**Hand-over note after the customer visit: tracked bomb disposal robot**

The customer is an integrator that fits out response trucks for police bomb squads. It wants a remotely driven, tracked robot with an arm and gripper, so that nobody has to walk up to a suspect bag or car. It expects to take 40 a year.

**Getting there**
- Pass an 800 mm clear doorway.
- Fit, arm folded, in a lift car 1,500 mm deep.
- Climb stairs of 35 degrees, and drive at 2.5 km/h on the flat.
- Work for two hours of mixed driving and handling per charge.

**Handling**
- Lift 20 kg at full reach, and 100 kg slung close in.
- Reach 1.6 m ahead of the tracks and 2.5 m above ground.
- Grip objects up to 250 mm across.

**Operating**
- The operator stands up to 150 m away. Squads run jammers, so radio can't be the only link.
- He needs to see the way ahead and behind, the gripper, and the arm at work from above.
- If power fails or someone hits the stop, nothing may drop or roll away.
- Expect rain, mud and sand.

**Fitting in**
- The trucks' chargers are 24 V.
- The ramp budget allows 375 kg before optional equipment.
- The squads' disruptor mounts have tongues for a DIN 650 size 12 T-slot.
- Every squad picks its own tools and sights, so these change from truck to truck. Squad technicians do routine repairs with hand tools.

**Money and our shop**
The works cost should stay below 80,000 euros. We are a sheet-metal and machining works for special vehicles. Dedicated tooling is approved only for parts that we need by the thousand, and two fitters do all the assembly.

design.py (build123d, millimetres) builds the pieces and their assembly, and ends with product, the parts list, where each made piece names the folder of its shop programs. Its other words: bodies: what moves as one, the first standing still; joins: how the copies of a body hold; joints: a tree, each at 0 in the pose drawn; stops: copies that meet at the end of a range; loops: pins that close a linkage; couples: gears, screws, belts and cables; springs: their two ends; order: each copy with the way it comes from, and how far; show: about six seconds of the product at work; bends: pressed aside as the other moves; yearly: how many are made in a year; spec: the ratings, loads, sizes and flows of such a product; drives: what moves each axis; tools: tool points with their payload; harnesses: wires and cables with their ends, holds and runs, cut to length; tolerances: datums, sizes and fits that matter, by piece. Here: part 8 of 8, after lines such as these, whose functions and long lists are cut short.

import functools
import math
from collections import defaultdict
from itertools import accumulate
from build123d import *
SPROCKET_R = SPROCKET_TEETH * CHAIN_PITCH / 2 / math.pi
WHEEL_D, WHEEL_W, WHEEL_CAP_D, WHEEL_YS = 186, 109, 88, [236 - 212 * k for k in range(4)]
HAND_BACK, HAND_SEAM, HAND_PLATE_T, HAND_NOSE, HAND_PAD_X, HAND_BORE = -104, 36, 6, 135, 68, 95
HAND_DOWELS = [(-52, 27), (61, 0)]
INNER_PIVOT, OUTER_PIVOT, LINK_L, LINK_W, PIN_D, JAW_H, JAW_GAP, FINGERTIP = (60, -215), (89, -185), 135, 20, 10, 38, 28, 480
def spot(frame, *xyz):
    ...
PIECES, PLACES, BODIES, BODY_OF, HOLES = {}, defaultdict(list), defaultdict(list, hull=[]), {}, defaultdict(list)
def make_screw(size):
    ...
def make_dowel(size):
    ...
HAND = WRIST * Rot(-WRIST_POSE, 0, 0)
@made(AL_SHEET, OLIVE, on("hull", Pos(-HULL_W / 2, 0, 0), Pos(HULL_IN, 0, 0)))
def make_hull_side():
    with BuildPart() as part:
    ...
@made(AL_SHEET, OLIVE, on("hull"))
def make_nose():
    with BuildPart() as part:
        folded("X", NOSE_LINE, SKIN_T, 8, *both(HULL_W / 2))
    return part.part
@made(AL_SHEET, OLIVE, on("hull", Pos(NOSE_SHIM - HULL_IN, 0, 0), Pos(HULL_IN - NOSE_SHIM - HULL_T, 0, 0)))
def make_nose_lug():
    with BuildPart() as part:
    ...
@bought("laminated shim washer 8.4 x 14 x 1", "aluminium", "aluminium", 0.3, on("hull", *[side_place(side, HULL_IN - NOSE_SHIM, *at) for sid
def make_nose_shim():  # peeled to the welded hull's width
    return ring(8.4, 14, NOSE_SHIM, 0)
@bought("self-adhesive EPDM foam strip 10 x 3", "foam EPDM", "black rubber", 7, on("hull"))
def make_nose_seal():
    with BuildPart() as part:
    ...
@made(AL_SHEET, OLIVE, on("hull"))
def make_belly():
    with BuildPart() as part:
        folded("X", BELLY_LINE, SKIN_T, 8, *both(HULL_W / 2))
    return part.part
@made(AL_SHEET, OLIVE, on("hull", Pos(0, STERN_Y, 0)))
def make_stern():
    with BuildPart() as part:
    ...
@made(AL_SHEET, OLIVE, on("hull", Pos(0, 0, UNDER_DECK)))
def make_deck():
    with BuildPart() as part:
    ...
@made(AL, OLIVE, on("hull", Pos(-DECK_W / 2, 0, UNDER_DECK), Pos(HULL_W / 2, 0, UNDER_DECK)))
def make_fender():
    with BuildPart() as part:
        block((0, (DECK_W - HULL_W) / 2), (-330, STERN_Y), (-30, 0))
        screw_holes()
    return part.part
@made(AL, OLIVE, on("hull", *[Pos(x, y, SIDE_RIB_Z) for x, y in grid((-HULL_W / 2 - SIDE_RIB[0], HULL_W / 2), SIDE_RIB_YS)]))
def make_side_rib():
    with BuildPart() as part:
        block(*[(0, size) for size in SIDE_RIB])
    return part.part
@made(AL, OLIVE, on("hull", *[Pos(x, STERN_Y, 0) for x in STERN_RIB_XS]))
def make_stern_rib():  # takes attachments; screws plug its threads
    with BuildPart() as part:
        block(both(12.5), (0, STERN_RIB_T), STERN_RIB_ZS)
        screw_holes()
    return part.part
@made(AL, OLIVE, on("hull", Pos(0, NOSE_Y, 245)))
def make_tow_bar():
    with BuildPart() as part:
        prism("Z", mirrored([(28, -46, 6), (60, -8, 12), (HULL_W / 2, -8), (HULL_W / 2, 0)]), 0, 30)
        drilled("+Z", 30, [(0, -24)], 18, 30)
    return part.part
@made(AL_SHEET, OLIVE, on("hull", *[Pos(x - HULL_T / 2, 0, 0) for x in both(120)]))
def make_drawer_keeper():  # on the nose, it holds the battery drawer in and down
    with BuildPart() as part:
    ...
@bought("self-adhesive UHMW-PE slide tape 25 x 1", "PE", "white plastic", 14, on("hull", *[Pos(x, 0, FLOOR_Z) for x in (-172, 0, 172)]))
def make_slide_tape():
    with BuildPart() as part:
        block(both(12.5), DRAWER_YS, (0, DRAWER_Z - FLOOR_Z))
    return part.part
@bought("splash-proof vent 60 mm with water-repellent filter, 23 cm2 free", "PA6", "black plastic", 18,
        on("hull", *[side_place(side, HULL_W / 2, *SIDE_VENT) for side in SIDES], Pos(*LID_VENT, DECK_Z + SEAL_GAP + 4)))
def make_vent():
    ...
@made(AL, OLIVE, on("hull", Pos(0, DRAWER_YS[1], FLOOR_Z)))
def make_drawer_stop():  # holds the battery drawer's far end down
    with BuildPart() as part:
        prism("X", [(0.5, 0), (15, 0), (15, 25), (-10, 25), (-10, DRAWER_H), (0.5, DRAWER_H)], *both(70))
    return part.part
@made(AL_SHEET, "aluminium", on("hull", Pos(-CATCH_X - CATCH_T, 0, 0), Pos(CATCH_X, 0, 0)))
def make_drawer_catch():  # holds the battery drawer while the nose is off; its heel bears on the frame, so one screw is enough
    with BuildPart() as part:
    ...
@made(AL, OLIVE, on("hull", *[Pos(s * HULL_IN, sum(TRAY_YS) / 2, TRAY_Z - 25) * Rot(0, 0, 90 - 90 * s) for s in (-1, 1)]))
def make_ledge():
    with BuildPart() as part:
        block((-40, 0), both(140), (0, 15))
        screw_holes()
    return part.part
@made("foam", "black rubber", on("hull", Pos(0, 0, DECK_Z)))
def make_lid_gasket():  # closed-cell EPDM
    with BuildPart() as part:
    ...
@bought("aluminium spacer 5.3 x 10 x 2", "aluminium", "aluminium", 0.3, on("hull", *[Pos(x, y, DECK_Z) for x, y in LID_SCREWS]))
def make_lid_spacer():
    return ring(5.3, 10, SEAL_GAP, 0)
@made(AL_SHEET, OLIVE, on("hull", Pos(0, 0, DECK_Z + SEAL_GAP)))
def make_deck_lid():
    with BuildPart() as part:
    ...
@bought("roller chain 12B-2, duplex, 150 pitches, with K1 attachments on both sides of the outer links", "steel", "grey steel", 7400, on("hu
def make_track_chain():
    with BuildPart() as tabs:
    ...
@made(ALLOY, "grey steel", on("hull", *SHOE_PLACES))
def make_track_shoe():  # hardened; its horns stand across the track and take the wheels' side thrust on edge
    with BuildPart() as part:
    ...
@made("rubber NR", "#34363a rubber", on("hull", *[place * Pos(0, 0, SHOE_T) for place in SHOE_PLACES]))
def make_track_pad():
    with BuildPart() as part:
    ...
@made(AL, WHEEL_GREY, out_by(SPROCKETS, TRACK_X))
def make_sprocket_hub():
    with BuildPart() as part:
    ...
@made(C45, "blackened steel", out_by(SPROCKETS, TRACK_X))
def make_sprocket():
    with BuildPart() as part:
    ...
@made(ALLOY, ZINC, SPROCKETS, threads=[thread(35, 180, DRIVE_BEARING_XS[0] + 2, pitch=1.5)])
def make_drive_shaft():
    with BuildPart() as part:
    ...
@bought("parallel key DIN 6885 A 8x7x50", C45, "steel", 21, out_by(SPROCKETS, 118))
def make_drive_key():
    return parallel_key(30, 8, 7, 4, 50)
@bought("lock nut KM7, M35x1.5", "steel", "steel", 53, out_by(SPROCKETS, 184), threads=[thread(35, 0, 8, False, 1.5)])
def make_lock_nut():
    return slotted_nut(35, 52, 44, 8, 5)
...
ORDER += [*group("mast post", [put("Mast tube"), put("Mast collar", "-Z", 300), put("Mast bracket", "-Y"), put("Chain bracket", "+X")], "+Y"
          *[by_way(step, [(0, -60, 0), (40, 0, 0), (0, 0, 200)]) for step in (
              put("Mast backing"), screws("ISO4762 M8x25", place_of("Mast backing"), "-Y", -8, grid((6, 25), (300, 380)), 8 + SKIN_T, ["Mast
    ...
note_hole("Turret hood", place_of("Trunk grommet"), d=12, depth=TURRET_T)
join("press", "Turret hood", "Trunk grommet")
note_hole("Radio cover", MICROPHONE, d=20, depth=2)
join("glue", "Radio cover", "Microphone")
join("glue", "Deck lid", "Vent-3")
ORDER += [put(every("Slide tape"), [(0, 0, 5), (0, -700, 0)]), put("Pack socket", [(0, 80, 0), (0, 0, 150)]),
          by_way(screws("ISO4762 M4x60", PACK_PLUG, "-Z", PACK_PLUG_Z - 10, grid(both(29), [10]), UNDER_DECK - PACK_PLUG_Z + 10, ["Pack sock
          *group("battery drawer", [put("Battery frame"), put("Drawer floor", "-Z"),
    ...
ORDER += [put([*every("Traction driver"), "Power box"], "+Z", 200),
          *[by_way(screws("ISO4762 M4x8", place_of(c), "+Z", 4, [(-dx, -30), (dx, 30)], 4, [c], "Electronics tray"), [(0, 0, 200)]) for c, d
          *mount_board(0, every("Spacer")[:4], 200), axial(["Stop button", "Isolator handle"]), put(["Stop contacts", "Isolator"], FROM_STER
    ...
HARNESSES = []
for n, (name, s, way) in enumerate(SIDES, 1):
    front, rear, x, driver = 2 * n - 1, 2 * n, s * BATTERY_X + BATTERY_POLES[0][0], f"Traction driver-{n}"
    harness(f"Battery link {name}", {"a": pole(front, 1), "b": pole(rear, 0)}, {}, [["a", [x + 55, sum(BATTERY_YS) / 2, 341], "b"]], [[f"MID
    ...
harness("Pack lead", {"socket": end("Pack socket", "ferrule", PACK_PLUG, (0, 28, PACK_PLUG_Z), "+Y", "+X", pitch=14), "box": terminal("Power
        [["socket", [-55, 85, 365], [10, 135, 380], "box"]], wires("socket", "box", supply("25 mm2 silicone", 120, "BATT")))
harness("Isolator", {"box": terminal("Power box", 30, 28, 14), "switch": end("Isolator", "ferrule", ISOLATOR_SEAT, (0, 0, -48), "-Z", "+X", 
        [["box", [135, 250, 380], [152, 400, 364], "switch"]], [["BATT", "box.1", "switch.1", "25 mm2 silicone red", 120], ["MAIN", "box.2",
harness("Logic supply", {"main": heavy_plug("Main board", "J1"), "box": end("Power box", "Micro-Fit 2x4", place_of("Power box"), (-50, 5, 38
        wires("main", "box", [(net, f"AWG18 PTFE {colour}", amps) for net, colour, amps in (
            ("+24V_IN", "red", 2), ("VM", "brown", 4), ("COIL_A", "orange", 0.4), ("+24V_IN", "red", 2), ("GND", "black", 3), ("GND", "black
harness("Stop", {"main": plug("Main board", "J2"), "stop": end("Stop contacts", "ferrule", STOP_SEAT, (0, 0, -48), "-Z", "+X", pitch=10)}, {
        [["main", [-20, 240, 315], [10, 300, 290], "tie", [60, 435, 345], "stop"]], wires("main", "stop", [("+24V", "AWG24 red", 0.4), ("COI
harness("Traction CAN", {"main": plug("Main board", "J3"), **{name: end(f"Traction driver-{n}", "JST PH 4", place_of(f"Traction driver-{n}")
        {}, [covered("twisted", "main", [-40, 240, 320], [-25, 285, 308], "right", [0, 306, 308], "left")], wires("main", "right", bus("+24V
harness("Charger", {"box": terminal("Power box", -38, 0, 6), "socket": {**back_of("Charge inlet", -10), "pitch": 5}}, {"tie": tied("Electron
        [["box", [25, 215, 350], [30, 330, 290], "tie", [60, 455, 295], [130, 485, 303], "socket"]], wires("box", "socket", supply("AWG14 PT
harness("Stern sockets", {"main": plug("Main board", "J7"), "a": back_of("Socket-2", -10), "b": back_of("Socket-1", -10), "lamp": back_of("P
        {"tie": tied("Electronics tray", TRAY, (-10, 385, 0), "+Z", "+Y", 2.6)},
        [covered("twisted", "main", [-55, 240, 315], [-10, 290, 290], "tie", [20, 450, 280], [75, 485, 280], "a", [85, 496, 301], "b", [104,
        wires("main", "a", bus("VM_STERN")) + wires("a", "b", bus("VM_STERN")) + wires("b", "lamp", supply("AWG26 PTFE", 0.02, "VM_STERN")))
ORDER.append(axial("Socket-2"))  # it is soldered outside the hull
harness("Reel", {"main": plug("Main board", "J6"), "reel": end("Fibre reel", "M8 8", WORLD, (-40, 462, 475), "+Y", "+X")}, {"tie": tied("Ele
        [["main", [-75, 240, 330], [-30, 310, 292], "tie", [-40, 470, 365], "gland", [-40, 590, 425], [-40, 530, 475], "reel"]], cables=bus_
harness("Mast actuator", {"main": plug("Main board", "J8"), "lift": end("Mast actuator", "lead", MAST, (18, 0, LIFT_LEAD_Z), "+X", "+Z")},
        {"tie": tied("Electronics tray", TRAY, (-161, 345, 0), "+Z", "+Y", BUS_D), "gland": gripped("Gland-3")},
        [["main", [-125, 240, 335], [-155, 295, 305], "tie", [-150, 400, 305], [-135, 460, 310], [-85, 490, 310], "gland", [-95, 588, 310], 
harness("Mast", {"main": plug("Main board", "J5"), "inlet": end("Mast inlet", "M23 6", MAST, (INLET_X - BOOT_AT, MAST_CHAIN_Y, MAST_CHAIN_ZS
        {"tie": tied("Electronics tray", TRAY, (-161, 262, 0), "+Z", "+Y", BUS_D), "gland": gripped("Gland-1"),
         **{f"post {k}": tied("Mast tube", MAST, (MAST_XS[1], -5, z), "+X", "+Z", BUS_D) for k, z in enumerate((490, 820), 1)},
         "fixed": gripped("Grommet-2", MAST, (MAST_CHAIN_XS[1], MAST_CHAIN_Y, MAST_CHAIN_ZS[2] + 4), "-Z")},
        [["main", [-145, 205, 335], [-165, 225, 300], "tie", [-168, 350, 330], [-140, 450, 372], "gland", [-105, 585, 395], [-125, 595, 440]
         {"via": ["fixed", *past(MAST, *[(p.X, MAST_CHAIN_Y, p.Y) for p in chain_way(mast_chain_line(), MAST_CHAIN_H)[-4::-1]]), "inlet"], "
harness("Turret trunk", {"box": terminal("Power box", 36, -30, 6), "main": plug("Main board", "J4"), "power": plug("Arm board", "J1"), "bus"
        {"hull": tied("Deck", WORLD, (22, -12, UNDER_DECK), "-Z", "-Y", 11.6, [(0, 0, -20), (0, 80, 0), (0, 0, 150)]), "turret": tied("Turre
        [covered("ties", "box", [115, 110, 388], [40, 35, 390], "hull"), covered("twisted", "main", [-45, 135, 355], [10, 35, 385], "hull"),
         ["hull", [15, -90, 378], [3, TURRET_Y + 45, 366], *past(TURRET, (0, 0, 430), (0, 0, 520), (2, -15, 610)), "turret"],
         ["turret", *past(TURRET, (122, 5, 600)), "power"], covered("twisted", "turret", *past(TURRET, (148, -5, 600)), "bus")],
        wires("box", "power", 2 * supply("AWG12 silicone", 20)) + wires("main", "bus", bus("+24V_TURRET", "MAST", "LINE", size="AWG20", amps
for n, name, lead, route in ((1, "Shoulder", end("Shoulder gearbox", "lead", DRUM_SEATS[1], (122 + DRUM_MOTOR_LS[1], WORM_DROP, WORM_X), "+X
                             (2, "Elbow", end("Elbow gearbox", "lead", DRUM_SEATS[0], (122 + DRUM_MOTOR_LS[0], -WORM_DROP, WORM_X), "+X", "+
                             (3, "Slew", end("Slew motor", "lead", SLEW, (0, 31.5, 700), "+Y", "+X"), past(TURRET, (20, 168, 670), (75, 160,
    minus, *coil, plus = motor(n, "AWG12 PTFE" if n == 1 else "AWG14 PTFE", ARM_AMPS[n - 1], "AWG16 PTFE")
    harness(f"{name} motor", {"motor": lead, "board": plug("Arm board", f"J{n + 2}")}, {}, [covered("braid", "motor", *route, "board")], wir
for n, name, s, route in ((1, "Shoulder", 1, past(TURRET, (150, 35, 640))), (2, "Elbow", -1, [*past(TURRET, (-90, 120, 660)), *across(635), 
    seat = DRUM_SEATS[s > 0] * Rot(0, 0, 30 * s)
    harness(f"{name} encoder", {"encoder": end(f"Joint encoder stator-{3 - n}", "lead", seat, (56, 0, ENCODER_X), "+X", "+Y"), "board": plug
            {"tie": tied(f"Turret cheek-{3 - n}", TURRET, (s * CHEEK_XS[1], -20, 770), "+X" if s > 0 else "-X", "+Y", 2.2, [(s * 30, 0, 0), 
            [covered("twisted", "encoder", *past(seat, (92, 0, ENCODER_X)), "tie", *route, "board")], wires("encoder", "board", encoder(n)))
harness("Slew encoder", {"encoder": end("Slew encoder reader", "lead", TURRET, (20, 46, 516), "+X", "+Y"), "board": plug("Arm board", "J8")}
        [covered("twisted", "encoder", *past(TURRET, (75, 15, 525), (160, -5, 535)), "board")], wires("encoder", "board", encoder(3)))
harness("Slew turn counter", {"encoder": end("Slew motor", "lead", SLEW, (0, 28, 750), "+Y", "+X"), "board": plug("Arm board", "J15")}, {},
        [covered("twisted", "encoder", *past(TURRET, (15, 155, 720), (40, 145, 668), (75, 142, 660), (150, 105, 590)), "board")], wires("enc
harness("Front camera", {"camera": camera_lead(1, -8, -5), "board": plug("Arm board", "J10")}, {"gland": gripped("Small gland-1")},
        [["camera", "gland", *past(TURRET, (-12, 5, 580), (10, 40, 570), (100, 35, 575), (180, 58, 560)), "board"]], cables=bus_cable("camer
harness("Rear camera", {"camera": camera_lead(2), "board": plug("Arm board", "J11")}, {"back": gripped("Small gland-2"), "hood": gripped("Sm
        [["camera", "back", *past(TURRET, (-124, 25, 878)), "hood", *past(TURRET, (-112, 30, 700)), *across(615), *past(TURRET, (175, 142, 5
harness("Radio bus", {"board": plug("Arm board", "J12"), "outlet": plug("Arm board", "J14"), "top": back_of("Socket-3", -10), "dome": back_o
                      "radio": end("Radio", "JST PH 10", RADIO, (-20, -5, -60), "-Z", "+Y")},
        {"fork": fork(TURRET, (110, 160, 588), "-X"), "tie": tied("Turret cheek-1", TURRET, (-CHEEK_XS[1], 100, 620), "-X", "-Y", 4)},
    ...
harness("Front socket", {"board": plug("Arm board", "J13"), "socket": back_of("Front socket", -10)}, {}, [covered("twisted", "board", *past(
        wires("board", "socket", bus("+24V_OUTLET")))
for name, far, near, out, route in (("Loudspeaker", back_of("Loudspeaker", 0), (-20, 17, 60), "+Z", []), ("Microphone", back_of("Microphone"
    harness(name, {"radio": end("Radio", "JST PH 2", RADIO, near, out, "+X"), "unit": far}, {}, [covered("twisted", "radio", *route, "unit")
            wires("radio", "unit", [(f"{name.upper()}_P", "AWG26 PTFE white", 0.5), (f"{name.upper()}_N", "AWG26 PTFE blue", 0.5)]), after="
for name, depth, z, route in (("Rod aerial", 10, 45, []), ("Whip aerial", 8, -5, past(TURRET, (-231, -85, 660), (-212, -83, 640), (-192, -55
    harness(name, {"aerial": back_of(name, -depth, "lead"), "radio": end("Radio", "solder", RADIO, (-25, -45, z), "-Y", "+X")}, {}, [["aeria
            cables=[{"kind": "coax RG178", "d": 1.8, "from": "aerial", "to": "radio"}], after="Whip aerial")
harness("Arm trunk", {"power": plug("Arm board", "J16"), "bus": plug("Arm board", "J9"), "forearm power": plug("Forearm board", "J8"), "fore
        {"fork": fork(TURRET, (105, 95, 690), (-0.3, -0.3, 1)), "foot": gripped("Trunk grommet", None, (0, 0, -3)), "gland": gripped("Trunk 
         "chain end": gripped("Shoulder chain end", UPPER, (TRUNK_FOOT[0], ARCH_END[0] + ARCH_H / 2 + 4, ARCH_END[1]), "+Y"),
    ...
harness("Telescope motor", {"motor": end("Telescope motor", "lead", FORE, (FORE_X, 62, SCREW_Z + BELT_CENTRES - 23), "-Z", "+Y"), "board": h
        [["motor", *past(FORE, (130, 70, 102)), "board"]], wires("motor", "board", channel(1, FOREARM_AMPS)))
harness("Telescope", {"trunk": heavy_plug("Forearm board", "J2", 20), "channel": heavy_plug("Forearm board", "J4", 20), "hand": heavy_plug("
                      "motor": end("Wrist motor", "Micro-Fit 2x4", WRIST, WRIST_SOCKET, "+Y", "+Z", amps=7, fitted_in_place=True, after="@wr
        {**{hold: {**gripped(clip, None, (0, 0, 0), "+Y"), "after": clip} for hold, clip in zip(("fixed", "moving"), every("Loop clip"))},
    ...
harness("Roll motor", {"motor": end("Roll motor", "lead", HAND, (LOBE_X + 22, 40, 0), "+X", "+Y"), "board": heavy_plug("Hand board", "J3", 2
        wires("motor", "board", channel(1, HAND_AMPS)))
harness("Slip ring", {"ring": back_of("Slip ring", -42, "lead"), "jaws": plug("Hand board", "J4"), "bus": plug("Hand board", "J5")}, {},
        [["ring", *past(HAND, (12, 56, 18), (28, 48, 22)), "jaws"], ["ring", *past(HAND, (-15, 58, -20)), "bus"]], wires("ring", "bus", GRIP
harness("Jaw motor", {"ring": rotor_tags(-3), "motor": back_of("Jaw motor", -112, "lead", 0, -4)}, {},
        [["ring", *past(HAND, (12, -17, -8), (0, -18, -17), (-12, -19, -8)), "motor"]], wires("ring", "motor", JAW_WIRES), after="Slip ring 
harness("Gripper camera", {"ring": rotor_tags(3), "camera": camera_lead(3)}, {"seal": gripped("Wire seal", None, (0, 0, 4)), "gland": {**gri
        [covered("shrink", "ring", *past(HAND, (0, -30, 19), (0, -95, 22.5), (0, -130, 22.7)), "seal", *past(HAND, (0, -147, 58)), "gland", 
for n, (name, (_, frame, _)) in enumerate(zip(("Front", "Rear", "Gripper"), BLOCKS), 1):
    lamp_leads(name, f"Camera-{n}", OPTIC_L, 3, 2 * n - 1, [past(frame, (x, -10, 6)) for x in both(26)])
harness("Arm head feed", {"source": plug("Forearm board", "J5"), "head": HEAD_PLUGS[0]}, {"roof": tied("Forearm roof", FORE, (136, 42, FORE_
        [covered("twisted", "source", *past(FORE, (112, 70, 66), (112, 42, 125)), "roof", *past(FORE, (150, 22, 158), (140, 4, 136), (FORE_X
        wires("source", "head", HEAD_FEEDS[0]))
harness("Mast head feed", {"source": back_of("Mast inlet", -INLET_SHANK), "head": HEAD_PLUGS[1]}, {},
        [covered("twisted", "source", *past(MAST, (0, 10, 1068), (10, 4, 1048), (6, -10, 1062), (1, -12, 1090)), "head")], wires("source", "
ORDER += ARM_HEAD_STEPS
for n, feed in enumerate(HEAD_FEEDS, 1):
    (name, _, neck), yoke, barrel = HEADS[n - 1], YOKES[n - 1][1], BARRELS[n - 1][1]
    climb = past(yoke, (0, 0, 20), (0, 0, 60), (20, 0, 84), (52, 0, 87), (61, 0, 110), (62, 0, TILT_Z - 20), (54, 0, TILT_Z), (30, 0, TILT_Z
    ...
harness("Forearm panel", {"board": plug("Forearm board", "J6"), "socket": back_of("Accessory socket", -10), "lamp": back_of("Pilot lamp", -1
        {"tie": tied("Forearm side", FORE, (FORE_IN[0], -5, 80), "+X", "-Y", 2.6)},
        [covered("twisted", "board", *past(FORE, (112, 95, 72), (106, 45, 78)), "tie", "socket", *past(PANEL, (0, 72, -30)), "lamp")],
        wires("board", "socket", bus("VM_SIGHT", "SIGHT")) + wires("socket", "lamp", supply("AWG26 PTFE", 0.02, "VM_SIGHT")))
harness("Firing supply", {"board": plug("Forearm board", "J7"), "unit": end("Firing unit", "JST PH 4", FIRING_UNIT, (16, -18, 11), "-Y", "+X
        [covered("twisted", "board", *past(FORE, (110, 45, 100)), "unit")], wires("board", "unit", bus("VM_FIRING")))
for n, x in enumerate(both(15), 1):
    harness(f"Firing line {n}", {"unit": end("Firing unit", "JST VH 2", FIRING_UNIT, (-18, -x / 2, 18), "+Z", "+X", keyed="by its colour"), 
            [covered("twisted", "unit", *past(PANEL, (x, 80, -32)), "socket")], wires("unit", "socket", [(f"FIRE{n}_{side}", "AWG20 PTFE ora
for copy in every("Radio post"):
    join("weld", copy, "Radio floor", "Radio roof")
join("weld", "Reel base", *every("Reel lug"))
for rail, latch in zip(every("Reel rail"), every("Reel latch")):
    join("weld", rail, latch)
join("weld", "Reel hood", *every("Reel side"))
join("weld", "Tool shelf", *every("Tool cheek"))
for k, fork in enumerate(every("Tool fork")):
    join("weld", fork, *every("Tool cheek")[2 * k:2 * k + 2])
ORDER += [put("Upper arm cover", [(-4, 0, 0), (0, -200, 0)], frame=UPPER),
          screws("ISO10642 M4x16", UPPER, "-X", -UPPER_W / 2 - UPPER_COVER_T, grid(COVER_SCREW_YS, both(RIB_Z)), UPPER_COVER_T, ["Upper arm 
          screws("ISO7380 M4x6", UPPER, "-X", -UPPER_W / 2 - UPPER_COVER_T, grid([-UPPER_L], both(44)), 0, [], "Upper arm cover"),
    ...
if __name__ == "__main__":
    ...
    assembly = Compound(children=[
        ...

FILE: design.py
        *[place * make_screw("ISO10642 M6x16") for place in PLACES["Countersunk screw M6x16"]],  # Countersunk screw M6x16
        *[place * make_dowel("ISO2338 4x20") for place in PLACES["Dowel 4x20"]],  # Dowel 4x20
        *[place * make_screw("ISO4762 M4x40") for place in PLACES["Cap screw M4x40"]],  # Cap screw M4x40
        *[place * make_screw("ISO4762 M6x65") for place in PLACES["Cap screw M6x65"]],  # Cap screw M6x65
        *[place * make_dowel("ISO2338 5x16") for place in PLACES["Dowel 5x16"]],  # Dowel 5x16
        *[place * make_screw("ISO10642 M4x25") for place in PLACES["Countersunk screw M4x25"]],  # Countersunk screw M4x25
        *[place * make_screw("ISO7380 M5x20") for place in PLACES["Button screw M5x20"]],  # Button screw M5x20
        *[place * make_screw("ISO10642 M5x25") for place in PLACES["Countersunk screw M5x25"]],  # Countersunk screw M5x25
        *[place * make_screw("ISO7380 M5x10") for place in PLACES["Button screw M5x10"]],  # Button screw M5x10
        *[place * make_screw("ISO4762 M4x25") for place in PLACES["Cap screw M4x25"]],  # Cap screw M4x25
        *[place * make_screw("ISO4762 M4x6") for place in PLACES["Cap screw M4x6"]],  # Cap screw M4x6
        *[place * make_screw("ISO7380 M3x10") for place in PLACES["Button screw M3x10"]],  # Button screw M3x10
        *[place * make_screw("ISO4762 M3x16") for place in PLACES["Cap screw M3x16"]],  # Cap screw M3x16
        *[place * make_screw("ISO7380 M4x12") for place in PLACES["Button screw M4x12"]],  # Button screw M4x12
        *[place * make_screw("ISO7380 M3x6") for place in PLACES["Button screw M3x6"]],  # Button screw M3x6
        *[place * make_screw("ISO4762 M3x14") for place in PLACES["Cap screw M3x14"]],  # Cap screw M3x14
        *[place * make_screw("ISO4762 M3x40") for place in PLACES["Cap screw M3x40"]],  # Cap screw M3x40
        *[place * make_screw("ISO4762 M8x25") for place in PLACES["Cap screw M8x25"]],  # Cap screw M8x25
        *[place * make_screw("ISO4762 M3x8") for place in PLACES["Cap screw M3x8"]],  # Cap screw M3x8
        *[place * make_screw("ISO4762 M4x14") for place in PLACES["Cap screw M4x14"]],  # Cap screw M4x14
        *[place * make_screw("ISO4762 M5x25") for place in PLACES["Cap screw M5x25"]],  # Cap screw M5x25
        *[place * make_screw("ISO4762 M4x60") for place in PLACES["Cap screw M4x60"]],  # Cap screw M4x60
        *[place * make_screw("ISO10642 M4x10") for place in PLACES["Countersunk screw M4x10"]],  # Countersunk screw M4x10
        *[place * make_screw("ISO10642 M5x16") for place in PLACES["Countersunk screw M5x16"]],  # Countersunk screw M5x16
        *[place * make_screw("ISO4762 M4x8") for place in PLACES["Cap screw M4x8"]],  # Cap screw M4x8
        *[place * make_screw("ISO7380 M4x16") for place in PLACES["Button screw M4x16"]],  # Button screw M4x16
        *[place * make_screw("ISO4762 M3x25") for place in PLACES["Cap screw M3x25"]],  # Cap screw M3x25
        *[place * make_screw("ISO4762 M2.5x8") for place in PLACES["Cap screw M2.5x8"]],  # Cap screw M2.5x8
        *[place * make_screw("ISO7380 M4x20") for place in PLACES["Button screw M4x20"]],  # Button screw M4x20
        *[place * make_screw("ISO4762 M4x12") for place in PLACES["Cap screw M4x12"]],  # Cap screw M4x12
        *[place * make_screw("ISO4762 M5x16") for place in PLACES["Cap screw M5x16"]],  # Cap screw M5x16
        *[place * make_screw("ISO7380 M4x6") for place in PLACES["Button screw M4x6"]],  # Button screw M4x6
        *[place * make_screw("ISO7380 M3x8") for place in PLACES["Button screw M3x8"]],  # Button screw M3x8
        *[place * make_screw("ISO10642 M5x20") for place in PLACES["Countersunk screw M5x20"]],  # Countersunk screw M5x20
        *[place * make_screw("ISO4762 M6x35") for place in PLACES["Cap screw M6x35"]],  # Cap screw M6x35
        *[place * make_screw("ISO4762 M5x12") for place in PLACES["Cap screw M5x12"]],  # Cap screw M5x12
    ])

product = {
    "name": "TEODor tracked bomb disposal robot",
    "yearly": 40,
    "pieces": {name: {key: value for key, value in entry.items() if value != []} for name, entry in PIECES.items()},
    "bodies": BODIES, "joins": JOINS, "joints": JOINTS, "stops": STOPS, "loops": LOOPS, "couples": COUPLES, "springs": SPRINGS, "bends": BENDS, "drives": DRIVES, "order": ORDER,
    "harnesses": HARNESSES,
    # Pin holes pass right through one piece of each pair, and get their last reaming with the pair screwed together
    "tolerances": {"together": [["Palm", "Palm lid"], ["Palm", "Roll spindle"], ["Motor plate", "Gear case"], ["Motor plate", "Hand housing"], ["Shoulder shaft", "Upper arm"],
                                ["Turret cheek", "Bearing carrier"], ["Turret floor", "Turret ring"], ["Turret floor", "Slew foot"], ["Slew foot", "Slew stool"]],
                   **{piece: {"features": [{"at": [x, y, z], "d": 4, "size": "H7", "position": 0.02} for x, z in HAND_DOWELS]} for piece, y in (("Hand housing", 3 - HAND_SEAM), ("Gear case", -GEAR_CASE_AT - 3))}},
    "tools": [{"on": "Palm-1", "at": spot(HAND, 0, 40 - FINGERTIP, 0), "payload_kg": 20}],  # at full reach
    "spec": {"grams": 375000, "volts": 24},
    "show": [
        {"move": {"shoulder": 30, "elbow": -30, "turret": 25, "wrist pitch": -10, "grip": GRIP_RANGE[1], "mast": 300, "mast pan": 25, "mast tilt": 25}, "seconds": 1.5},
        {"move": {"shoulder": 0, "elbow": -16, "telescope": 300, "wrist pitch": 0, "arm tilt": -12}, "seconds": 1.5},
        {"move": {"grip": 20}, "seconds": 0.7},
        {"move": {"shoulder": 40, "elbow": -25, "telescope": 0, "turret": -60, "wrist pitch": 23, "wrist roll": 180, "arm pan": -15, "arm tilt": 10, "mast pan": -40}, "seconds": 2},
        {"move": {"shoulder": 0, "elbow": 0, "turret": 0, "wrist pitch": 0, "wrist roll": 360, "grip": 0, "arm pan": 0, "arm tilt": 0, "mast": 0, "mast pan": 0, "mast tilt": 0, "left track": 180, "right track": 180,
                  **{wheel: round(360 * SPROCKET_R / WHEEL_D) for _, wheel, _ in ROAD + IDLERS}}, "seconds": 2},
    ],
}
